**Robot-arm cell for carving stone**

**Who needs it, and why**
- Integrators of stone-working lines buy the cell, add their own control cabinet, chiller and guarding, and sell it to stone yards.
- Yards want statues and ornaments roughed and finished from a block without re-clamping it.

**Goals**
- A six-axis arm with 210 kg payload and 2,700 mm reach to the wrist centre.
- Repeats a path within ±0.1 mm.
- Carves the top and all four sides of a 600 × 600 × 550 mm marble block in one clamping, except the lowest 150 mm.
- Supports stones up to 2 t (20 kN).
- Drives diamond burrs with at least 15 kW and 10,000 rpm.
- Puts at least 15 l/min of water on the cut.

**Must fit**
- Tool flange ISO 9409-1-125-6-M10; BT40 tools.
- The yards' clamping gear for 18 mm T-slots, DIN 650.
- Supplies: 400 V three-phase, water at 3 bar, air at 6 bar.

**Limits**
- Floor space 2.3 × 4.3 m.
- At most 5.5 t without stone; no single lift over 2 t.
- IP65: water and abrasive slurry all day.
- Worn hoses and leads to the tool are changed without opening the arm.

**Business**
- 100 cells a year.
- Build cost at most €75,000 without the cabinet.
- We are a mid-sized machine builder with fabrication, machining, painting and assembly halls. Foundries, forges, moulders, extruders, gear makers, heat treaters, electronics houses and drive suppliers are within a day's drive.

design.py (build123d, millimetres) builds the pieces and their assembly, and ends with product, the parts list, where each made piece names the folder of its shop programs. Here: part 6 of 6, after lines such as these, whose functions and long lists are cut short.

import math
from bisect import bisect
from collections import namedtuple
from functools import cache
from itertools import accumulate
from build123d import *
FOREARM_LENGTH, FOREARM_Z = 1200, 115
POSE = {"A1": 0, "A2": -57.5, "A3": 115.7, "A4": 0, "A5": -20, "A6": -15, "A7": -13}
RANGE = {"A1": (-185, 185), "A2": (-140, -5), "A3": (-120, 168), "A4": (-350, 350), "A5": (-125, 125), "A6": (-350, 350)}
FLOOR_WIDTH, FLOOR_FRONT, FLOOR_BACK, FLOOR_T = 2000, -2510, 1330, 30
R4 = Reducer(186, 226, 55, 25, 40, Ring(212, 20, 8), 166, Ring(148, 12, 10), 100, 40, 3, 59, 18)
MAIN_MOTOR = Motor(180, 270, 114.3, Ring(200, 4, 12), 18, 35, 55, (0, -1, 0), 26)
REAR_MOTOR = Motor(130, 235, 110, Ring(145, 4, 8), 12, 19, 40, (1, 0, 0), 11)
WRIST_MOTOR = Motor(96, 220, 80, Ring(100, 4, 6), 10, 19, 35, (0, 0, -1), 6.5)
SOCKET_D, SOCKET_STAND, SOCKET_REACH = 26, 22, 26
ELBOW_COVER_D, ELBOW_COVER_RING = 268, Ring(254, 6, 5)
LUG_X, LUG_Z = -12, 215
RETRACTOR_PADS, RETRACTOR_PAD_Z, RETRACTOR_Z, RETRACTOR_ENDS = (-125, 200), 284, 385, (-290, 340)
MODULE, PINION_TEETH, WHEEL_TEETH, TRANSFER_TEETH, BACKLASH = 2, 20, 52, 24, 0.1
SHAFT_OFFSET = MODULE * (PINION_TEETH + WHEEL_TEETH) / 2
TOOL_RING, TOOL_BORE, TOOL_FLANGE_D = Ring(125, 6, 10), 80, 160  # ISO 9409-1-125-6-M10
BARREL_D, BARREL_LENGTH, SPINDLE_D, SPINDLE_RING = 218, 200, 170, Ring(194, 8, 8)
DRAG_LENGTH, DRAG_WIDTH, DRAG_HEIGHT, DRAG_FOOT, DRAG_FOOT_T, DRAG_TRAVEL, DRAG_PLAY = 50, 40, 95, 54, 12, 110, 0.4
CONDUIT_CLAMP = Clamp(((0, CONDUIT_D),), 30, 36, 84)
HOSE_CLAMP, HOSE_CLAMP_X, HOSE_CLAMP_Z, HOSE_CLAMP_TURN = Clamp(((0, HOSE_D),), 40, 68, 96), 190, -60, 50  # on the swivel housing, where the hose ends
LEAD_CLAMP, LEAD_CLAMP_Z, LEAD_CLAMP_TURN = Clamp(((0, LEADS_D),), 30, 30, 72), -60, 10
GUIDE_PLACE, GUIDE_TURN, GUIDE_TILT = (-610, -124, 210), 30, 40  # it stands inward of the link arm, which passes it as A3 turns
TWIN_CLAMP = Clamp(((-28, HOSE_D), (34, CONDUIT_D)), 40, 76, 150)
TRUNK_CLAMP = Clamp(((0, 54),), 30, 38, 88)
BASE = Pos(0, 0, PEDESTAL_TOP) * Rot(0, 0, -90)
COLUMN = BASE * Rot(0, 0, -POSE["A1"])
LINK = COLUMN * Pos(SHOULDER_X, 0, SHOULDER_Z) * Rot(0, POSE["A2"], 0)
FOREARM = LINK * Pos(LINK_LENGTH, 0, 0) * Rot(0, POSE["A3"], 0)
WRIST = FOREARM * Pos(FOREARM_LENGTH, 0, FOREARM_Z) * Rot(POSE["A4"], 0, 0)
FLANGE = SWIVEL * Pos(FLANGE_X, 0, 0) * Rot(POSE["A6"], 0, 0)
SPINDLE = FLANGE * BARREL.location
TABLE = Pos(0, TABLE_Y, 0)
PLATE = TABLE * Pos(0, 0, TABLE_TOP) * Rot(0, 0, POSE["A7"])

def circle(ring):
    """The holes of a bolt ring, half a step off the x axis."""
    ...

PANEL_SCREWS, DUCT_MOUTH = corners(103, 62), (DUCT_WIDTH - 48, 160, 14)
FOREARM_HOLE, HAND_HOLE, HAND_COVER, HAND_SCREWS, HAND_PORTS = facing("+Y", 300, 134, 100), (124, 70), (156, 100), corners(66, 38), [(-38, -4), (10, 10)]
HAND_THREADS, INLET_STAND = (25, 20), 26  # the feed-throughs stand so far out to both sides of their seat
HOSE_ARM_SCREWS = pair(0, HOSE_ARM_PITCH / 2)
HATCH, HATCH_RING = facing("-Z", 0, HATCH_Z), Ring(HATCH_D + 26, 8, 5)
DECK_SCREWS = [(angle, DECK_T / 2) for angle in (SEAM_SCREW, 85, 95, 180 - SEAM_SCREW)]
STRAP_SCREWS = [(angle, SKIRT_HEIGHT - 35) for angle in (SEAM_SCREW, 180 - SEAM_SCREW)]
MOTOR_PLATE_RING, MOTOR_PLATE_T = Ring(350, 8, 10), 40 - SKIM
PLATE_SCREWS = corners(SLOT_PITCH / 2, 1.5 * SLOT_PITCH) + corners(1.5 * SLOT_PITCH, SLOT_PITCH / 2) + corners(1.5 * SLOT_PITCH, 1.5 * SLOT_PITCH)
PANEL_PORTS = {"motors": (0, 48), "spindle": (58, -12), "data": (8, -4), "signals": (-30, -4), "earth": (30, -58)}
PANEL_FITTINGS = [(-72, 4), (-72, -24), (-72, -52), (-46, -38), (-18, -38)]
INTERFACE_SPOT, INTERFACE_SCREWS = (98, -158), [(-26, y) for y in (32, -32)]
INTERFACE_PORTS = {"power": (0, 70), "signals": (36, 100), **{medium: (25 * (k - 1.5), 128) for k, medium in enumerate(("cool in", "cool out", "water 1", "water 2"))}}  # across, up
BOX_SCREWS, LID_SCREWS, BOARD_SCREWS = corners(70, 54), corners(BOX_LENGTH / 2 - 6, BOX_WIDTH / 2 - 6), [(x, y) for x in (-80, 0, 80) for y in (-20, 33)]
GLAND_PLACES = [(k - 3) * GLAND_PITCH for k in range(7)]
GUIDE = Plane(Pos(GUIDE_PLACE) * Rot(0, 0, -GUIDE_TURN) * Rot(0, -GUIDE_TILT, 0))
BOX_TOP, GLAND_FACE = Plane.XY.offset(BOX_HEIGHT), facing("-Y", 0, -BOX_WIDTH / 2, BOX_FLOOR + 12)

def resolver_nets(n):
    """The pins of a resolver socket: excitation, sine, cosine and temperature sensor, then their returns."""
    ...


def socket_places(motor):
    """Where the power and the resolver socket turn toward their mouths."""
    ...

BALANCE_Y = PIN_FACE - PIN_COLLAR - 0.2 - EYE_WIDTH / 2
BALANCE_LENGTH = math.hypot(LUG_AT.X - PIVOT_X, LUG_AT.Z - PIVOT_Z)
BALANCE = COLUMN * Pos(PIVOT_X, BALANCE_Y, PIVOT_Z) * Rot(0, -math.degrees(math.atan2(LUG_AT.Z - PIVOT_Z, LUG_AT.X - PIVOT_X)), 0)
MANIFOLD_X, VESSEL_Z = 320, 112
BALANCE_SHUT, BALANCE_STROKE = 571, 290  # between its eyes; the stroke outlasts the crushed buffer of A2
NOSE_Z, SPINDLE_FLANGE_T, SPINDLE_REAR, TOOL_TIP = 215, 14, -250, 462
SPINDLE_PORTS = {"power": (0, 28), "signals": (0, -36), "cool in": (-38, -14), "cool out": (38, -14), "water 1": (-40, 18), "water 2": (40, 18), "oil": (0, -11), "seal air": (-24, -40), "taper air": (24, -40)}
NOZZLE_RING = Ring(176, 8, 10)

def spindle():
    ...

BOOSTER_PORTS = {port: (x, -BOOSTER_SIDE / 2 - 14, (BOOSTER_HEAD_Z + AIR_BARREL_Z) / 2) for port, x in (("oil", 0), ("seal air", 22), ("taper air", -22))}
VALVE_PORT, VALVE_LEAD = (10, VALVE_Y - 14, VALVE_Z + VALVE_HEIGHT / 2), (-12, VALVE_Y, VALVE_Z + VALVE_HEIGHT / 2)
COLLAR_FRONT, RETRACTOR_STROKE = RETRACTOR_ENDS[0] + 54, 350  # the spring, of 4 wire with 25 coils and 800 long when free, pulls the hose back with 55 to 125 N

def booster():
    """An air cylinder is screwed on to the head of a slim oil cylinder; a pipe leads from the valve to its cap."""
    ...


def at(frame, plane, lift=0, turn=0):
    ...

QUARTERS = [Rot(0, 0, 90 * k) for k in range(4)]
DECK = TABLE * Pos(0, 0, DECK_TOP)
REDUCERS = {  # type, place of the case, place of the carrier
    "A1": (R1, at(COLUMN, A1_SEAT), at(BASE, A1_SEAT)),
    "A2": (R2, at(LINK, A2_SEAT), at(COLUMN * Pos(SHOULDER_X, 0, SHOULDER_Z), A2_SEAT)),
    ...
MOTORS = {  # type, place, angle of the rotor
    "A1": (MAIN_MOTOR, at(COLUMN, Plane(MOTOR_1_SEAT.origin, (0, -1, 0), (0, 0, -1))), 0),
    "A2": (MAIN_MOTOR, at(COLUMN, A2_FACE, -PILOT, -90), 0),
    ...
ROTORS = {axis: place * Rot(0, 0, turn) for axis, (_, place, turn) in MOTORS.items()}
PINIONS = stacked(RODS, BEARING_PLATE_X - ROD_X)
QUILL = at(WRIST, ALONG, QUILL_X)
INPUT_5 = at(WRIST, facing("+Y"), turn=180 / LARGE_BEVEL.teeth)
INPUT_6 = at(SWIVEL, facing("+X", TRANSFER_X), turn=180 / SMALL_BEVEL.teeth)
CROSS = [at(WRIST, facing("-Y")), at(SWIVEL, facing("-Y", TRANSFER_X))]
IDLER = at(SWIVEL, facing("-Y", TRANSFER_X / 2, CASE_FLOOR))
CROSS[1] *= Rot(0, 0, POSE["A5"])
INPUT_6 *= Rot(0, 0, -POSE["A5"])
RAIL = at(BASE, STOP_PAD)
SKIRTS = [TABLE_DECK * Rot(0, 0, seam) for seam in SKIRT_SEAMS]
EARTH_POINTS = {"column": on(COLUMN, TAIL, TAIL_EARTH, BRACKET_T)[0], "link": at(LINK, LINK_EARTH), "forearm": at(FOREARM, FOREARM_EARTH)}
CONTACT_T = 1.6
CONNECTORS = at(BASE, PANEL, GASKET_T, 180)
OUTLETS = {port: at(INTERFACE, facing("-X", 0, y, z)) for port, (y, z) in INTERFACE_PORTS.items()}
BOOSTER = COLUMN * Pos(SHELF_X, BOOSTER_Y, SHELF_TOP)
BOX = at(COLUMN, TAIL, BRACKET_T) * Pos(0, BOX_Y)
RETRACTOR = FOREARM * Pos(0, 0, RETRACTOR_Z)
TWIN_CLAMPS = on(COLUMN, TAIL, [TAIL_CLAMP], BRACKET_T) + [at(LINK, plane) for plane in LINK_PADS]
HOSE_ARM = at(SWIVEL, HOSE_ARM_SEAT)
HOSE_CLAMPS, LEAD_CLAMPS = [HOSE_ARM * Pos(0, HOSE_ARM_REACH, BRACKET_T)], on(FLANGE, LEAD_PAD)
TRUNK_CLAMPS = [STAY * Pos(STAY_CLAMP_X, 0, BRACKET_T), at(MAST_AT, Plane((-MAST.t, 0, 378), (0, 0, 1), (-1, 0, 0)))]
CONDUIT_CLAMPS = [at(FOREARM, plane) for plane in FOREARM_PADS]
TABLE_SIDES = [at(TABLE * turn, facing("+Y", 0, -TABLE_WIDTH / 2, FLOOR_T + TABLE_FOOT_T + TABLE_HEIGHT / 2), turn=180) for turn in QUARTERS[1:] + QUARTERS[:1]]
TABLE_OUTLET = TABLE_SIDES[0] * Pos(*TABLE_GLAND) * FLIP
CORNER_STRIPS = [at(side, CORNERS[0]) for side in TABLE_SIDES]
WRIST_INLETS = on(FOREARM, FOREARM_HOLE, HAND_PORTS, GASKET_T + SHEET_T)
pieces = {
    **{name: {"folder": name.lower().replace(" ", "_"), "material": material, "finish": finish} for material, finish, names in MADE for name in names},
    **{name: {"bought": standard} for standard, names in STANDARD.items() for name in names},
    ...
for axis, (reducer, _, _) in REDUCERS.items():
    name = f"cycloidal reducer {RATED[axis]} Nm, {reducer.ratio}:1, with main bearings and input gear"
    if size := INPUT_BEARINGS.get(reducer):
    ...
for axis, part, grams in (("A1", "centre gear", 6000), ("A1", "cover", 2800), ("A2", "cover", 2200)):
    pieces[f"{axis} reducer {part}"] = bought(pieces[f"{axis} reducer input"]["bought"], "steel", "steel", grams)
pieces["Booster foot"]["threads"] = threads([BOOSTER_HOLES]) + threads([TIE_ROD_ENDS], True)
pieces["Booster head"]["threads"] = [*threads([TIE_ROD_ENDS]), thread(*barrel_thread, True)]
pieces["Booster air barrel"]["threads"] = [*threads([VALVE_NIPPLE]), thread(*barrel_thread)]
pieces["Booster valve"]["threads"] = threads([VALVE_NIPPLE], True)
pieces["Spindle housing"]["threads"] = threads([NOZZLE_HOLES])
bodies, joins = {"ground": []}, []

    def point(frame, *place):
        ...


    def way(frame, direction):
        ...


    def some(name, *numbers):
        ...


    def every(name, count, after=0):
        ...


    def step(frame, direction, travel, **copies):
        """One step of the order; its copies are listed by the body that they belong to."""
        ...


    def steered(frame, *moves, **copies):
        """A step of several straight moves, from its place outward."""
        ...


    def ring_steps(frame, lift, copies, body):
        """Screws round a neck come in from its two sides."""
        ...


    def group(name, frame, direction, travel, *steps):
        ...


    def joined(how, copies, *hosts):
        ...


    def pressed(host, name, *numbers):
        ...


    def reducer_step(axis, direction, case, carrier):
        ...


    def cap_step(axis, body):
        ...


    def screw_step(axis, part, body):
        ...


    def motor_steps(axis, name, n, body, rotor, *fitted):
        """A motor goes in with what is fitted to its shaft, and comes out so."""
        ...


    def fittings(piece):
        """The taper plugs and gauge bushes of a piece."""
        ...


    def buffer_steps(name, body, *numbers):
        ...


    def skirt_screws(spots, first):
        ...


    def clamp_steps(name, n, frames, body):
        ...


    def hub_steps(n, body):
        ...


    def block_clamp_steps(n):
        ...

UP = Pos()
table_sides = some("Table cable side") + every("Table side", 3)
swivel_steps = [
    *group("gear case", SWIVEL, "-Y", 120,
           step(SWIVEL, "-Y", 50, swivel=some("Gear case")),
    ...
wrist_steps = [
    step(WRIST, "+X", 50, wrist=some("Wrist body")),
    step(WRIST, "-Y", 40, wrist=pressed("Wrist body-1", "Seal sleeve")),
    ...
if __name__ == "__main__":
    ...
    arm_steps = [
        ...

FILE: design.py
        screw_step("A2", "carrier", "column"),
        *motor_steps("A2", "Main motor", 2, "column", "rotor_2"),
        *group("forearm", FOREARM, "+Y", 200,
               step(FOREARM, "+Y", 50, forearm=some("Forearm")),
               step(FOREARM, "-Y", 80, forearm=pressed("Forearm-1", "A3 input seal")),
               *buffer_steps("Elbow buffer", "forearm", 3, 4),
               *fittings("Forearm"),
               reducer_step("A3", "+Z", "forearm", "link"),
               screw_step("A3", "case", "forearm"),
               cap_step("A3", "link")),
        screw_step("A3", "carrier", "link"),
        step(LINK, "-Y", 20, link=some("Elbow cover")),
        step(LINK, "-Y", 20, link=every("Elbow cover screw", ELBOW_COVER_RING.count)),
        *motor_steps("A3", "Main motor", 3, "forearm", "rotor_3"),
        step(FOREARM, "+X", 20, forearm=pressed("Forearm-1", "Wrist dowel", 2)),
        *group("wrist", FOREARM, "+X", 1020, *wrist_steps),
        *ring_steps(REDUCERS["A4"][1], 62, every("A4 case screw", R4.case_ring.count), "forearm"),
        *motor_steps("A4", "Rear motor", 1, "forearm", "shaft_4", *hub_steps(1, "shaft_4")),
        *motor_steps("A5", "Rear motor", 2, "forearm", "shaft_5", *hub_steps(3, "shaft_5")),
        step(COLUMN, "-Y", 80, column=pressed("Column-1", "Pivot pin", 1)),
        step(COLUMN, "-Y", 200, balance_cylinder=some("Balance cylinder") + every("Accumulator", 2) + pressed("Balance cylinder-1", "Eye seal", 1, 2) + pressed("Balance cylinder-1", "Rod bellows"),  # a band holds the bellows
             balance_rod=some("Balance rod") + pressed("Balance rod-1", "Eye seal", 3, 4)),
        step(COLUMN, "-Y", 30, column=some("Grease nipple", 1), link=some("Grease nipple", 2)),
        step(COLUMN, "-Y", 30, column=some("Pin retainer", 1), link=some("Pin retainer", 2)),
        step(COLUMN, "-Y", 30, column=some("Retainer screw", 1), link=some("Retainer screw", 2)),
        step(UP, "+Z", 500, column=some("Tail plate") + some("Cable mast")),
        step(UP, "+Z", 30, column=every("Bracket screw", 6)),
        *clamp_steps("Trunk clamp", 2, TRUNK_CLAMPS, "column"),
        step(COLUMN, "+Y", 20, column=every("Trunk clamp nut", 2)),
        step(UP, "+Z", 30, column=some("Interface plate")),
        step(UP, "+Z", 30, column=every("Interface screw", 2)),
        step(COLUMN, "-X", 40, column=some("Power outlet") + some("Signal outlet") + every("Hose union", 4, len(PANEL_FITTINGS))),
        step(COLUMN, "+X", 40, column=some("Power outlet nut") + every("Hose union nut", 5, len(PANEL_FITTINGS))),
        step(UP, "+Z", 50, column=some("Resolver box")),
        step(UP, "+Z", 50, column=every("Sealing washer", 4)),
        step(UP, "+Z", 50, column=every("Box screw", 4) + every("Board spacer", len(BOARD_SCREWS))),
        step(COLUMN, "-Y", 20, column=every("Box gland", len(GLAND_PLACES))),
        step(UP, "+Z", 50, column=some("Resolver board")),
        step(UP, "+Z", 40, column=every("Board screw", len(BOARD_SCREWS))),
        step(COLUMN, "+Y", 50, column=some("Booster shelf")),
        step(COLUMN, "+Y", 30, column=some("Pad screw", 1, 2)),
        step(UP, "+Z", 50, column=[f"Booster {part}-1" for part in booster()]),
        step(UP, "-Z", 30, column=every("Bracket screw", 4, 6)),
        *group("retractor bracket", FOREARM, "+Z", 30,  # TIG-welded in a jig, and the ring's ends with it
               step(FOREARM, "+Z", 30, forearm=some("Retractor plate")),
               *[step(FOREARM, side, 30, forearm=joined("weld", some(name), "Retractor plate-1", "Guide ring-1")) for name, side in (("Upper stay", "+Z"), ("Lower stay", "-Z"))],
               step(at(FOREARM, GUIDE), "-Z", 30, forearm=some("Guide ring"))),
        step(FOREARM, "+Z", 30, forearm=every("Pad screw", 4, 2)),
        step(FOREARM, "+Z", 50, forearm=some("Retractor housing") + some("Retractor spring"), retractor=some("Retractor collar")),
        step(FOREARM, "+Z", 30, forearm=every("Retractor screw", 4)),
        *group("adapter", FLANGE, "+X", 30, step(FLANGE, "+X", 30, flange=some("Adapter")), step(FLANGE, "+X", 20, flange=pressed("Adapter-1", "Tool dowel", 2))),
        step(FLANGE, "+X", 30, flange=some("Spindle holder")),
        *[steered(FLANGE, (51, 0, 0), (0, -y, -z), (33, 0, 0), (0, 0, -250), flange=some("Holder screw", n)) for n, (y, z) in enumerate(circle(TOOL_RING), 1)],
        step(HOSE_ARM, "+Z", 30, swivel=some("Hose arm")),
        step(HOSE_ARM, "+Z", 30, swivel=every("Hose arm screw", len(HOSE_ARM_SCREWS))),
        step(SPINDLE, "+Z", 400, flange=[f"Spindle {part}-1" for part in spindle() if part not in ("shaft", "drawbar")], tool=some("Spindle shaft") + some("Spindle drawbar")),
        step(SPINDLE, "+Z", 160, flange=every("Spindle screw", SPINDLE_RING.count)),
        step(SPINDLE, "+Z", 160, flange=every("Water nozzle", NOZZLE_RING.count)),
        *group("tool", SPINDLE, "+Z", 200,
               step(SPINDLE, "+Z", 80, tool=some("Tool holder")),
               step(SPINDLE, "-Z", 40, tool=joined("snap", some("Pull stud"), "Spindle drawbar-1")),  # disc springs close the drawbar's fingers on it, and the booster's oil opens them
               step(SPINDLE, "+Z", 60, tool=pressed("Tool holder-1", "Diamond burr"))),  # shrunk in
        *[one for n, body_name in enumerate(("column", "link", "link"), 1) for one in clamp_steps("Twin clamp", n, TWIN_CLAMPS, body_name)],
        *clamp_steps("Hose clamp", 1, HOSE_CLAMPS, "swivel"),
        *clamp_steps("Lead clamp", 1, LEAD_CLAMPS, "flange"),
        *[step(place, "+Z", 20, **{own: copies}) for n, (own, place) in enumerate(EARTH_POINTS.items(), 1) for copies in (some("Contact washer", len(PANEL_SCREWS) + n), some(f"{own.title()} earth screw"))],
        *[one for n in (1, 2) for one in clamp_steps("Conduit clamp", n, CONDUIT_CLAMPS, "forearm")],
        step(FOREARM, "+Y", 30, forearm=some("Hand cover gasket")),
        *group("hand cover", FOREARM, "+Y", 40, step(FOREARM, "+Y", 20, forearm=some("Hand cover")), step(FOREARM, "+Y", 20, forearm=some("Wrist power inlet") + some("Wrist resolver inlet")), step(FOREARM, "-Y", 20, forearm=some("Data inlet nut", 3) + some("Power inlet nut"))),
        step(FOREARM, "+Y", 20, forearm=every("Hatch screw", len(HAND_SCREWS))),
        step(CONNECTORS, "+Z", 30, ground=some("Panel gasket")),
        *group("connector panel", CONNECTORS, "+Z", 40,
               step(CONNECTORS, "+Z", 20, ground=some("Connector panel")),
               step(CONNECTORS, "+Z", 30, ground=some("Motor inlet") + some("Spindle inlet") + every("Data inlet", 2) + every("Hose union", len(PANEL_FITTINGS))),
               step(CONNECTORS, "-Z", 30, ground=some("Spindle inlet nut") + every("Data inlet nut", 2) + every("Hose union nut", len(PANEL_FITTINGS)) + some("Earth stud")),
               step(CONNECTORS, "+Z", 30, ground=every("Inlet screw", 4)),
               *[step(CONNECTORS, "+Z", 30, ground=some(name, n)) for n in (1, 2) for name in ("Stud washer", "Earth nut")]),
        step(CONNECTORS, "+Z", 30, ground=every("Contact washer", len(PANEL_SCREWS))),
        step(CONNECTORS, "+Z", 30, ground=every("Panel screw", len(PANEL_SCREWS))),
        step(UP, "+Z", 30, column=some("Lid gasket")),
        step(UP, "+Z", 30, column=some("Box lid")),
        step(UP, "+Z", 20, column=every("Lid screw", 4)),
    ]
    order = [
        step(UP, "+Z", 50, ground=some("Floor plate")),
        *group("pedestal", UP, "+Z", 100,
               step(UP, "+Z", 50, ground=some("Pedestal foot")),
               step(UP, "+Z", 50, ground=joined("weld", every("Pedestal rib", 4), "Pedestal foot-1", "Pedestal top-1")),
               *[step(turn, "-Y", 200, ground=joined("weld", some("Pedestal side", n), "Pedestal foot-1", "Pedestal top-1", f"Pedestal rib-{n}", f"Pedestal side-{n % 4 + 1}")) for n, turn in enumerate(QUARTERS, 1)],
               step(UP, "+Z", 50, ground=some("Pedestal top"))),
        step(UP, "+Z", 60, ground=every("Pedestal bolt", 4)),
        step(UP, "+Z", 40, ground=pressed("Pedestal top-1", "Locating pin") + pressed("Pedestal top-1", "Flat-sided pin")),
        *group("arm", UP, "+Z", 100, *arm_steps),
        *[side for name in ("Base washer", "Base bolt") for before in (0, 4) for side in ring_steps(BASE, 70, every(name, 4, before), "ground")],
        *group("table", UP, "+X", 1600,
               step(UP, "+Z", 50, ground=some("Table foot")),
               *[step(frame, "-Z", 150, ground=joined("weld", [side], "Table foot-1", "Table deck-1", table_sides[k - 1])) for k, (side, frame) in enumerate(zip(table_sides, TABLE_SIDES))],
               step(TABLE_OUTLET, "+Z", 100, ground=some("Table gland")),
               steered(TABLE, (-30, 0, 0), (0, 0, 700), ground=some("Table gland nut")),
               step(UP, "+Z", 50, ground=some("Table deck")),
               *fittings("Table deck"),
               *[step(strip, "+Z", 30, ground=copies) for n, strip in enumerate(CORNER_STRIPS, 1) for copies in (some("Corner strip", n), every("Strip screw", 4, 4 * n - 4))],
               reducer_step("A7", "+Z", "ground", "table"),
               screw_step("A7", "case", "ground"),
               *group("motor plate", UP, "-Z", 750, step(UP, "-Z", 50, ground=some("Motor plate")), step(UP, "+Z", 40, ground=pressed("Motor plate-1", "A7 input seal"))),
               step(UP, "-Z", 70, ground=every("Motor plate screw", MOTOR_PLATE_RING.count)),
               *fittings("Motor plate"),
               *motor_steps("A7", "Rear motor", 3, "ground", "rotor_7"),
               step(UP, "+Z", 60, table=some("Table hub")),
               screw_step("A7", "carrier", "table"),
               *[step(half, "+Y", 450, ground=some("Table skirt", n)) for n, half in enumerate(SKIRTS, 1)],
               *skirt_screws(DECK_SCREWS, 1),
               step(UP, "+Z", 150, ground=every("Skirt strap", 2)),
               *skirt_screws(STRAP_SCREWS, len(DECK_SCREWS) + 1),
               step(UP, "+Z", 50, table=some("Table plate")),
               *fittings("Table plate"),
               step(UP, "+Z", 80, table=every("Plate screw", len(PLATE_SCREWS)))),
        *ring_steps(TABLE, 50, every("Table bolt", 4), "ground"),
        *[step(TABLE_OUTLET, "+Z", 40, ground=copies) for copies in (some("Hatch gasket"), some("Table hatch"), every("Hatch screw", HATCH_RING.count, len(HAND_SCREWS)))],
        step(UP, "+X", 900, block=some("Stone block")),
        *[one for n in range(1, 5) for one in block_clamp_steps(n)],
    ]

    # ============================================================ motion
    def hinge(name, parent, frame, direction="+Z", moves=None):
        limits = {"range": [round(end - POSE[name], 1) for end in RANGE[name]]} if name in RANGE else {}
        return {"name": name, "type": "hinge", "on": parent, "moves": moves or name, "at": point(frame, 0, 0, 0), "axis": way(frame, direction), **limits}

    def meshes(follows, drive, ratio, *between):
        return {"follows": follows, "drive": drive, "ratio": ratio, "between": between}

    def reduces(axis, follows, mate="carrier"):
        return {**meshes(follows, axis, REDUCERS[axis][0].ratio, f"{axis} reducer input-1", f"{axis} reducer {mate}-1"), "unit": True}

    def drive(axis, name, n, rated, peak, speed):
        return {"joint": axis, "by": [f"{name} stator-{n}", f"{name} rotor-{n}"], "rated": rated, "peak": peak, "speed": speed, "brake": True}

    joints = [
        hinge("A1", "ground", REDUCERS["A1"][1], moves="column"),
        hinge("A2", "column", REDUCERS["A2"][1], moves="link"),
        hinge("A3", "link", REDUCERS["A3"][1], "-Z", "forearm"),
        hinge("A4", "forearm", REDUCERS["A4"][1], moves="wrist"),
        hinge("A5", "wrist", WRIST, "+Y", "swivel"),
        hinge("A6", "swivel", REDUCERS["A6"][1], moves="flange"),
        hinge("A7", "ground", DECK, moves="table"),
        hinge("spindle", "flange", SPINDLE, moves="tool"),
        {"name": "block", "type": "slide", "on": "table", "moves": "block", "at": point(PLATE, 0, 0, 0), "axis": [0, 0, 1], "range": [0, 150], "loose": True, "after": {"A1": 45}},  # the pressure screws hold it while it is carved, and a crane lifts it off
        hinge("rotor 1", "column", ROTORS["A1"]),
        hinge("rotor 2", "column", ROTORS["A2"]),
        hinge("rotor 3", "forearm", ROTORS["A3"], "-Z"),
        hinge("rotor 7", "ground", ROTORS["A7"]),
        hinge("input 4", "forearm", REDUCERS["A4"][1]),
        hinge("pinion 4", "forearm", PINIONS[0]),
        hinge("shaft 4", "forearm", ROTORS["A4"]),
        hinge("input 5", "wrist", INPUT_5),
        hinge("hollow shaft", "wrist", QUILL),
        hinge("pinion 5", "forearm", PINIONS[1]),
        hinge("shaft 5", "forearm", ROTORS["A5"]),
        hinge("input 6", "swivel", INPUT_6),
        hinge("cross 2", "swivel", CROSS[1]),
        hinge("idler", "swivel", IDLER),
        hinge("cross 1", "wrist", CROSS[0]),
        hinge("inner shaft", "wrist", QUILL),
        {**hinge("balance cylinder", "column", BALANCE, "+Y"), "range": [-10, 25]},
        {"name": "balance rod", "type": "slide", "on": "balance cylinder", "moves": "balance rod", "at": point(BALANCE, MANIFOLD_X, 0, 0), "axis": way(BALANCE, "+X"), "range": [round(BALANCE_SHUT + stroke - BALANCE_LENGTH, 1) for stroke in (0, BALANCE_STROKE)]},
        {"name": "drag stop", "type": "slide", "on": "ground", "moves": "drag stop", "at": point(RAIL, 0, 0, 0), "axis": way(RAIL, "+Y"), "range": [-DRAG_TRAVEL, DRAG_TRAVEL]},
        {"name": "retractor", "type": "slide", "on": "forearm", "moves": "retractor", "at": point(RETRACTOR, COLLAR_FRONT, 0, 0), "axis": way(RETRACTOR, "+X"), "range": [0, RETRACTOR_STROKE], "after": {"block": 0}},
    ]
    SPUR = -WHEEL_TEETH / PINION_TEETH
    couples = [
        reduces("A1", "rotor 1", "centre gear"), reduces("A2", "rotor 2", "cover"), reduces("A3", "rotor 3"), reduces("A7", "rotor 7"),
        reduces("A4", "input 4", "crank"), meshes("pinion 4", "input 4", SPUR, "A4 pinion-1", "A4 wheel-1"),
        reduces("A5", "input 5", "crank"), meshes("hollow shaft", "input 5", 1, "Large bevel-1", "Large bevel-2"), meshes("pinion 5", "hollow shaft", SPUR, "A5 pinion-1", "A5 wheel-1"),
        reduces("A6", "input 6", "crank"), meshes("cross 2", "input 6", -1, "Small bevel-3", "Small bevel-4"), meshes("idler", "cross 2", -1, "Idler gear-1", "Transfer gear-2"),
        meshes("cross 1", "idler", -1, "Transfer gear-1", "Idler gear-1"), meshes("inner shaft", "cross 1", 1, "Small bevel-1", "Small bevel-2"),
        meshes("shaft 4", "pinion 4", 1, "Spider-2", "Keyed hub-2"), meshes("shaft 5", "pinion 5", 1, "Spider-4", "Keyed hub-4"),
    ]

    # ============================================================ wiring
    # The controller stands in a cabinet of its own and is left out. Its stop circuit takes the 400 V off all drives and the 24 V off all brakes, which then close.
    # 400 V from the servo drives, by the motor inlet: motors 1 to 3 (18 A each, 54 A for seconds), 4 and 5 (9 A, 27 A), 6 (5 A, 15 A); by the table's conduit: motor 7 (9 A, 27 A)
    # Earth: the cell's lead goes on the panel's M8 stud. From there one wire goes to the motor inlet's frame, which carries the motors' earth contacts, and a bonding lead to column, link arm and forearm
    # 24 V from the brake outputs: 1 A to each brake, on two cores of its motor's cable
    # 400 V from the spindle inverter, by the spindle inlet and the power outlet on the column: 30 A
    # Water, 3 bar: two hoses of 8 bore bring the nozzles 17 l/min, which leave at 11 m/s; the cooling loop carries 8 l/min
    # 24 V, 0.5 A and RS-485, by the data inlet: the resolver board, which feeds and reads resolvers 1 to 6 and their winding sensors; resolver 7 is read by its drive
    # 24 V, 0.5 A from the cell's I/O, by the signal inlet: the booster's valve, and the spindle's tool and temperature sensors
    # Air, 6 bar, to the booster: its regulator feeds the spindle's nose labyrinth all the time, and its valve blows out the taper while the tool is released
    def end(copy, by, frame, place, out, **more):
        return {"on": copy, "by": by, "at": point(frame, *place), "out": way(frame, out), **more}

    def held(name, n, clamp, frames, bore=0):
        return {"by": f"{name}-{n}", "at": point(frames[n - 1], 0, clamp.bores[bore][0], clamp.height), "along": way(frames[n - 1], "+X")}

    def led(frame, *places):
        return [point(frame, *place) for place in places]

    def covered(cover, *via):
        return {"via": via, "cover": cover}

    def motor_end(n, socket):
        motor, frame, _ = MOTORS[f"A{n}"]
        copy = f"Main motor housing-{n}" if n < 4 else "Wrist motor housing-1" if n == 6 else f"Rear motor housing-{min(n - 3, 3)}"
        mouth = socket_places(motor)[socket] + Vector(motor.mouth) * SOCKET_REACH
        return {f"{('power', 'resolver')[socket]} {n}": end(copy, ("M23 6", "M17 8")[socket], frame, mouth, motor.mouth, keyed=f"coding and label A{n}", fitted_in_place=n in (3, 4, 5, 7))}

    def wrist_end(socket, inside=False):
        """The harness of the arm ends outside the hand cover; the leads of motor 6 come with the wrist and are plugged to its inside."""
        name, by = (("power", "M23 6"), ("resolver", "M17 8"))[socket]
        return end(f"Wrist {name} inlet-1", by, WRIST_INLETS[socket], (0, 0, -INLET_STAND if inside else INLET_STAND), "-Z" if inside else "+Z", fitted_in_place=not inside)

    def outlet_ends(side):
        """The arm's harness ends on the front of the interface plate (-1), and the dress pack is plugged to its rear (1)."""
        sockets = [("Power outlet-1", "M40 4", INLET_STAND), ("Signal outlet-1", "M12 8", INLET_STAND), *((union, "fitting", 18) for union in every("Hose union", 4, len(PANEL_FITTINGS)))]
        return {f"outlet {port}": end(copy, by, frame, (0, 0, side * stand), (0, 0, side), fitted_in_place=side < 0) for (port, frame), (copy, by, stand) in zip(OUTLETS.items(), sockets)}

    def board_end(n):
        return {f"J{n}": {"board": "Resolver board-1", "ref": f"J{n}", "keyed": "each cable reaches only the socket behind its own gland", "fitted_in_place": True}}

    def panel_end(copy, by, place, depth, **more):
        """Plugged while the panel is held in front of the base."""
        return end(copy, by, CONNECTORS, (*place, -depth), "-Z", **more)

    def gland(n):
        k = 7 - n or 7
        return {f"gland {n}": {"by": f"Box gland-{k}", "at": point(at(BOX, GLAND_FACE), GLAND_PLACES[k - 1], 0, 7), "along": way(BOX, "-Y")}}

    def power_cable(n, source="motors"):
        amps, mm2, d = {MAIN_MOTOR: (18, 4, 13.5), REAR_MOTOR: (9, 1.5, 10), WRIST_MOTOR: (5, 1, 8.8)}[MOTORS[f"A{n}"][0]]
        cores = [(f"U{n}", "brown", amps), (f"V{n}", "black", amps), ("PE", "green-yellow", 0), (f"BRAKE{n}+", "red 1 mm2", 1), (f"BRAKE{n}-", "blue 1 mm2", 1), (f"W{n}", "grey", amps)]
        return {"kind": f"4x{mm2}+2x1 screened robot cable", "d": d, "from": source, "to": f"power {n}",
                "cores": [[net, str(6 * (n - 1) + pin if source == "motors" else pin), str(pin), colour, load] for pin, (net, colour, load) in enumerate(cores, 1)]}

    def single_cores(source, target, mm2, d, cores):
        """Thick cables don't bear the twist of A1 and of the wrist, so their cores run one by one."""
        return [{"kind": f"1x{mm2} screened robot cable", "d": d, "from": source, "to": target, "cores": [core]} for core in cores]

    def main_motor_cables(n):
        cores = power_cable(n)["cores"]
        brake = {"kind": "2x1 robot cable", "d": 6, "from": "motors", "to": f"power {n}", "cores": cores[3:5]}
        return [*single_cores("motors", f"power {n}", 4, 6.2, cores[:3] + cores[5:]), brake]

    def hose(kind, d, source, target):
        return {"kind": kind, "d": d, "from": source, "to": target}

    def signal_cable(source, target, nets, first=1):
        """The first half of the nets are signals and the second half their returns; each is twisted with its own."""
        kind, d = {8: ("8x0.14", 5.4), 4: ("4x0.34", 5.7), 2: ("2x0.5", 5.4)}[len(nets)]
        colours, half = ["white", "brown", "green", "yellow", "grey", "pink", "blue", "red"], len(nets) // 2  # DIN 47100, pair by pair
        paired = [pin for k in range(half) for pin in (k, k + half)]
        return {"kind": kind + " screened twisted-pair robot cable", "d": d, "from": source, "to": target, "cores": [[nets[k], str(first + k), str(k + 1), colour, 0.2] for k, colour in zip(paired, colours)]}

    def resolver_cable(n, source=None):
        return signal_cable(source or f"J{n}", f"resolver {n}", resolver_nets(n))

    def resolver_harness(n, *run):
        return {"name": f"Resolver {n}", "after": "Conduit clamp screw-4", "ends": board_end(n) | motor_end(n, 1), "holds": gland(n), "runs": [[f"J{n}", BOX_LEAD, f"gland {n}", *run, f"resolver {n}"]], "cables": [resolver_cable(n)]}

    def earth_end(link, out):
        frame = EARTH_POINTS[link]
        return end(f"{link.title()} earth screw-1", "ring M6", frame, (0, 0, CONTACT_T), out, row=way(frame, "+Z"))

    def spindle_end(port, by):
        return {f"spindle {port}": end("Spindle rear cap-1", by, SPINDLE, (*SPINDLE_PORTS[port], SPINDLE_REAR - 20), "-Z", fitted_in_place=True)}

    MEDIA, DRESS, CONDUIT, BOX_LEAD = (*list(OUTLETS)[2:], "air"), "conduit 45", "conduit 36", 56
    SPINDLE_CORES = [["U", "1", "1", "brown", 30], ["V", "2", "2", "black", 30], ["W", "3", "3", "grey", 30], ["PE", "4", "4", "green-yellow", 0]]
    SPINDLE_SIGNALS = ["IO+24V", "TOOL_HELD", "SPEED+", "PTC+", "IO_0V", "TOOL_FREE", "SPEED-", "PTC-"]
    booster_ends = {f"booster {port}": end("Booster head-1", "fitting", BOOSTER, place, "-Y") for port, place in BOOSTER_PORTS.items()}
    arm_ends = {
        "motors": panel_end("Motor inlet-1", "heavy-duty 37", PANEL_PORTS["motors"], 6, amps=40, mm2=6, row=way(CONNECTORS, "+X")),
        "power": panel_end("Spindle inlet-1", "lead", PANEL_PORTS["spindle"], 14),
        **{port: panel_end(f"Data inlet-{n}", "lead", PANEL_PORTS[port], 12) for n, port in enumerate(("data", "signals"), 1)},
        **{medium: panel_end(f"Hose union-{n}", "fitting", PANEL_FITTINGS[n - 1], 16) for n, medium in enumerate(MEDIA, 1)},
        "booster air": end("Booster valve-1", "fitting", BOOSTER, VALVE_PORT, "-Y"),
        "booster valve": end("Booster valve-1", "lead", BOOSTER, VALVE_LEAD, "-Y"),
        **outlet_ends(-1), "power 6": wrist_end(0), "resolver 6": wrist_end(1),
        **{name: end("Earth stud-1", "ring M8", CONNECTORS, (*PANEL_PORTS["earth"], 0), out, row=way(CONNECTORS, "-Z")) for name, out in (("stud to arm", "-X"), ("stud to inlet", "+X"))},
        "column in": earth_end("column", (0.8, -0.6, 0)), "column out": earth_end("column", (-0.6, -0.8, 0)), "link in": earth_end("link", "+X"), "link out": earth_end("link", "+Y"), "forearm in": earth_end("forearm", "+Y"),
    }

    arm_holds = {
        **{name: held("Trunk clamp", n, TRUNK_CLAMP, TRUNK_CLAMPS) for n, name in enumerate(("base", "mast"), 1)},
        **{name: held("Conduit clamp", n, CONDUIT_CLAMP, CONDUIT_CLAMPS) for n, name in enumerate(("elbow", "rear"), 1)},
        **{f"conduit {n}": held("Twin clamp", n, TWIN_CLAMP, TWIN_CLAMPS, 1) for n in (1, 2, 3)},
    }
    dress_ends = outlet_ends(1) | booster_ends | spindle_end("power", "M40 4") | spindle_end("signals", "M12 8")
    dress_holds = {
        **{f"hose {n}": held("Twin clamp", n, TWIN_CLAMP, TWIN_CLAMPS) for n in (1, 2, 3)},
        "wrist": held("Hose clamp", 1, HOSE_CLAMP, HOSE_CLAMPS),
        "holder": held("Lead clamp", 1, LEAD_CLAMP, LEAD_CLAMPS),
        "collar": {"by": "Retractor collar-1", "at": point(RETRACTOR, COLLAR_FRONT - 20, 0, 0), "along": way(RETRACTOR, "+X")},
        "fan": {"at": point(FLANGE, 190, 390, 170), "along": way(FLANGE, (-0.5, 0, 0.87))},
    }
    for n in range(1, 6):
        arm_ends |= motor_end(n, 0) | (motor_end(n, 1) if n > 2 else {})
    for n in range(3, 8):
        arm_ends |= board_end(n)
        arm_holds |= gland(n)
    for port in list(SPINDLE_PORTS)[2:]:
        dress_ends |= spindle_end(port, "fitting")
    arm_runs = [
        covered("sleeve", "motors", 220, "base"),
        *[[port, length, "base"] for port, length in zip(("power", "data", "signals", *MEDIA, "stud to arm"), (255, 255, 255, 260, 255, 255, 255, 245, 260))],
        ["stud to inlet", 190, "motors"],
        ["mast", 600, *led(COLUMN, (-70, -40, 930), (-200, -75, 820), (-290, -92, 745)), "column in"],
        ["column out", 190, "conduit 1"],
        ["conduit 3", 225, "link in"], ["conduit 3", 270, "link out"],
        ["elbow", 490, *led(FOREARM, (225, 90, -160), (80, 150, -190)), "forearm in"],
        # The trunk sweeps through the base and rises along the axis. Its cores and hoses lie loose in a sleeve, and none is over 10 across, so that they bear the twist of A1
        covered("sleeve", "base", 920, *led(BASE, (-70, 0, 85), (0, 0, 220), (0, 0, 480)), "mast"),
        covered("sleeve", "mast", 490, *led(COLUMN, (5, -40, 925), (10, -105, 850), (0, -112, 700)), "power 1"),
        covered("sleeve", "mast", 765, *led(COLUMN, (-40, 60, 935), (-75, 100, 820), (0, 105, 640), (140, 140, 570)), "power 2"),
        ["mast", 515, *led(COLUMN, (-70, -20, 920), (-220, -90, 800), (-305, -85, 750)), "gland 7"],
        *[["mast", 470, *led(COLUMN, (x, 120, 965)), f"booster {port}"] for port, x in (("air", 0), ("valve", -30))],
        covered("sleeve", "mast", 430, *led(COLUMN, (-5, -50, 935), (-40, -135, 865), (-110, -158, 800)), "outlet power"),
        *[["mast", length, *led(COLUMN, (-60, -60, 990), (-170, INTERFACE_SPOT[1] + y, 890)), f"outlet {port}"] for (port, (y, _)), length in zip(list(INTERFACE_PORTS.items())[1:], (470, 535, 515, 490, 490))],
        covered("sleeve", "mast", 700, *led(COLUMN, (-130, 10, 970), (-360, -70, 850)), "conduit 1"),
        *[[f"J{n}", BOX_LEAD, f"gland {n}"] for n in range(3, 8)],
        *[[f"gland {n}", 265 - 20 * n, "conduit 1"] for n in range(3, 7)],
        covered(CONDUIT, "conduit 1", 2050, *led(COLUMN, (-760, -260, 730), (-600, -470, 610), (-313, -470, 480), (-68, -465, 375), (150, -440, 430), (280, -420, 600)),
                "conduit 2", 735, *led(LINK, (440, -340, 28), (555, -297, 0), (670, -346, -30)),
                "conduit 3", 820, *led(FOREARM, (150, -440, -140), (220, -430, 0), (255, -345, 30), (260, -230, 10)), "elbow"),
        *[["elbow", length, *led(FOREARM, (240, 150, -175), (150, y, -200)), f"{socket} 3"] for socket, length, y in (("power", 550, 280), ("resolver", 595, 320))],
        *[["elbow", length, *led(FOREARM, (260, 170, -110), (x, 330, -20), (x, 310, 90)), f"{socket} 6"] for socket, length, x in (("power", 655, 264), ("resolver", 675, 305))],
        covered(CONDUIT, "elbow", 970, *led(FOREARM, (275, 50, -105), (345, 170, -60), (400, 230, 90), (320, 210, 200), (150, 175, 190)), "rear"),
        *[["rear", length + more, *led(FOREARM, (-170, y - 40, (z + 188) / 2), (x, y, z)), f"{socket} {n}"]
          for n, z, more in ((4, FOREARM_Z + SHAFT_OFFSET, 0), (5, FOREARM_Z - SHAFT_OFFSET, 45)) for socket, length, x, y in (("power", 345, -260, 245), ("resolver", 450, -300, 290))],
    ]
    dress_runs = [
        *[[f"outlet {port}", length, "hose 1"] for port, length in zip(OUTLETS, (143, 205, 265, 260, 260, 260))],
        *[[f"booster {port}", length, *led(COLUMN, (-110, 250, 790), (-300, 0, 830), (-440, -115, 825)), "hose 1"] for port, length in (("oil", 900), ("seal air", 915), ("taper air", 885))],
        # The hose ends on the swivel housing: its loop under the wrist gives the length for A4 and A5. The leads go on in a coil, whose first turn winds round the holder as A6 turns.
        # All loops are cut for the whole ranges of their axes, not just for carving
        covered(DRESS, "hose 1", 2015, *led(COLUMN, (-705, -270, 720), (-600, -400, 600), (-313, -400, 456), (-68, -400, 331), (174, -400, 389), (324, -415, 564)),
                "hose 2", 670, "hose 3", 1920, *led(FOREARM, (-20, -450, -90), (-270, -330, -10), (-510, -185, 80), GUIDE_PLACE, (-660, -95, 280), (-635, -65, 335), (-450, 0, RETRACTOR_Z)),
                "collar", 2600, *led(RETRACTOR, (RETRACTOR_ENDS[1], 0, 0)),  # the collar slides against its spring, and the loop behind it feeds the wrist
                *led(FOREARM, (480, 60, 320), (620, 180, 130), (760, 240, -170), (950, 250, -370), (1160, 235, -255), (1325, 220, -15)), "wrist"),
        covered("ties", "wrist", 1070, *led(FLANGE, (60, 220, 80), (200, 260, -10), (200, 390, 60), (150, 380, 190), (130, 270, 230), (170, 160, 130)), "holder",
                450, *led(FLANGE, (290, 200, 15), (280, 290, 30), (235, 360, 95)), "fan"),
        *[["fan", length, *led(FLANGE, (115, 350, 305), (60, 215, 405), (50, 80, 400)), f"spindle {port}"] for port, length in zip(SPINDLE_PORTS, (550, 605, 615, 665, 655, 665, 650, 640, 670))],
    ]
    harnesses = [
        {"name": "Arm", "after": "Conduit clamp screw-4", "ends": arm_ends, "holds": arm_holds, "runs": arm_runs, "wires": [
            ["PE", "stud to inlet.1", "motors.37", "6 mm2 green-yellow flex"], ["PE", "stud to arm.1", "column in.1", "10 mm2 green-yellow flex"],
            ["PE", "column out.1", "link in.1", "10 mm2 green-yellow flex"], ["PE", "link out.1", "forearm in.1", "10 mm2 green-yellow flex"]], "cables": [
            *[cable for n in (1, 2, 3) for cable in main_motor_cables(n)],
            *[power_cable(n) for n in (4, 5, 6)],
            *[resolver_cable(n) for n in range(3, 7)],
            signal_cable("data", "J7", ["+24V", "BUS_A", "GND", "BUS_B"]),
            signal_cable("signals", "outlet signals", SPINDLE_SIGNALS),
            signal_cable("signals", "booster valve", ["RELEASE", "IO_0V"], 9),
            *single_cores("power", "outlet power", 10, 8.4, SPINDLE_CORES),
            *[hose("white PU hose 10x8", 10, medium, f"{'booster' if medium == 'air' else 'outlet'} {medium}") for medium in MEDIA]]},
        {"name": "Dress pack", "after": "Lid screw-4", "ends": dress_ends, "holds": dress_holds, "runs": dress_runs, "cables": [
            *single_cores("outlet power", "spindle power", 10, 8.4, SPINDLE_CORES),
            signal_cable("outlet signals", "spindle signals", SPINDLE_SIGNALS),
            *[hose("white PU hose 10x8", 10, f"outlet {medium}", f"spindle {medium}") for medium in MEDIA[:-1]],
            *[hose("white PU hose 6x4", 6, f"booster {air}", f"spindle {air}") for air in ("seal air", "taper air")],
            hose("black hydraulic hose 8x4", 8, "booster oil", "spindle oil")]},
        resolver_harness(1, 510, *led(COLUMN, (-330, -95, 750), (-280, -90, 765), (-180, -112, 770), (-50, -120, 760), (-30, -115, 700))),
        resolver_harness(2, 985, *led(COLUMN, (-340, -125, 740), (-290, -60, 770), (-230, 90, 745), (-60, 110, 600), (120, 150, 580), (210, 190, 565))),
        *[{"name": f"Wrist {name}", "after": "Wrist motor screw-4", "ends": motor_end(6, socket) | {"cover": wrist_end(socket, True)}, "runs": [["cover", length, *led(FOREARM, place), f"{name} 6"]], "cables": [cable(6, "cover")]}
          for socket, (name, cable, length, place) in enumerate((("power", power_cable, 205, (320, 10, 95)), ("resolver", resolver_cable, 155, (350, 45, 120))))],
        {"name": "Table", "after": "Table gland nut-1",
         "ends": {**motor_end(7, 0), **motor_end(7, 1), "cabinet": {"by": "open", "at": point(TABLE, FLOOR_WIDTH / 2 + 30, 1100, FLOOR_T + 14), "out": [-1, 0, 0]}},
         "holds": {"gland": {"by": "Table gland-1", "at": point(TABLE_OUTLET, 0, 0, 10), "along": way(TABLE_OUTLET, "+Z")}},
         "runs": [["power 7", 530, *led(TABLE, (235, 0, 440), (170, -40, 270)), "gland"], ["resolver 7", 470, *led(TABLE, (200, -20, 420), (160, -60, 270)), "gland"],
                  covered("grey conduit 23", "gland", 1720, *led(TABLE, (560, -60, 130), (600, 200, 45), (680, 900, 45)), "cabinet")],
         "cables": [power_cable(7, "cabinet"), signal_cable("cabinet", "resolver 7", resolver_nets(7), 7)]},
    ]

    # The burr runs across the top of the block and down one side; the table indexes, and the next side is cut. Rows: A1 to A7, seconds
    CARVING = [
        (-1.5, 1.8, -0.9, 9.7, -8.9, 15.9, 13, 0.6),
        (-2.3, 7.0, -13.8, 15.8, 9.1, 24.0, 13, 0.6),
        (16.4, -5.2, -2.9, 20.2, 12.6, 26.4, 13, 0.5),
        (18.9, 11.2, -17.3, 31.2, 30.9, 37.5, 13, 0.5),
        (21.6, 21.4, -16.5, 34.3, 32.6, 40.3, 13, 0.7),
        (26.8, 23.3, -24.6, 32.6, 38.4, 36.6, 13, 0.3),
        (26.1, 15.6, -20.1, 30.8, 36.6, 35.9, 193, 2.0),
        (20.4, 13.6, -14.5, 32.6, 31.8, 38.9, 193, 0.4),
        (16.2, -4.5, -2.9, 23.6, 12.0, 23.6, 193, 0.6),
        (0, 0, 0, 0, 0, 0, 180, 0.5),
    ]
    show = [{"move": {**dict(zip(POSE, row)), "spindle": 1080 * n}, "seconds": row[-1]} for n, row in enumerate(CARVING, 1)]

    product = {
        "name": "Stone carving robot cell",
        "yearly": 100,
        "pieces": pieces,
        "bodies": bodies,
        "joins": joins,
        "joints": joints,
        "couples": couples,
        "followers": [{"joint": "drag stop", "between": ["Rail buffer-1", "Column-1"], "pushed": True}],
        "stops": [{"joint": "drag stop", "at": side * DRAG_TRAVEL, "between": ["Rail buffer-1", "Stop rail-1"]} for side in (1, -1)]
                 + [{"joint": "retractor", "at": stroke, "between": ["Retractor collar-1", "Retractor housing-1"]} for stroke in (0, RETRACTOR_STROKE)],
        "springs": [{"copy": "Retractor spring-1", "from": ["forearm", point(RETRACTOR, RETRACTOR_ENDS[1] - 50, 0, 0)], "to": ["retractor", point(RETRACTOR, COLLAR_FRONT, 0, 0)]}],
        "loops": [{"between": ["balance rod", "link"], "at": point(LINK, LUG_X, BALANCE_Y, LUG_Z), "axis": way(LINK, "+Y")}],
        # Rated: the lesser of the reducer's rating and the motor's torque x ratio x 0.85. The counterbalance comes on top at A2; the spindle is part of the payload.
        "drives": [
            drive("A1", "Main motor", 1, 3920, 9800, 123), drive("A2", "Main motor", 2, 5190, 15500, 115), drive("A3", "Main motor", 3, 4900, 12250, 112),
            drive("A4", "Rear motor", 1, 1560, 4000, 179), {**drive("A5", "Rear motor", 2, 1225, 3060, 172), "with": "A4"}, {**drive("A6", "Wrist motor", 1, 660, 1960, 219), "with": "A4"},
            drive("A7", "Rear motor", 3, 1030, 3000, 150),
            {"joint": "spindle", "by": ["Spindle stator-1", "Spindle shaft-1"], "rated": 29, "peak": 35, "speed": 72000},
        ],
        "tools": [{"on": "Tool flange-1", "at": point(FLANGE, 0, 0, 0), "payload_kg": 210}],
        "carries": [{"on": ["Table plate-1"], "newtons": 20000}],
        "mounted": ["Floor plate-1"],
        "stands": False,
        "order": order,
        "harnesses": harnesses,
        "spec": {"grams": 4560000, "volts": 400, "ip": 65, "mates": [["Tool flange-1", "PCD 125"]]},
        "show": show,
    }
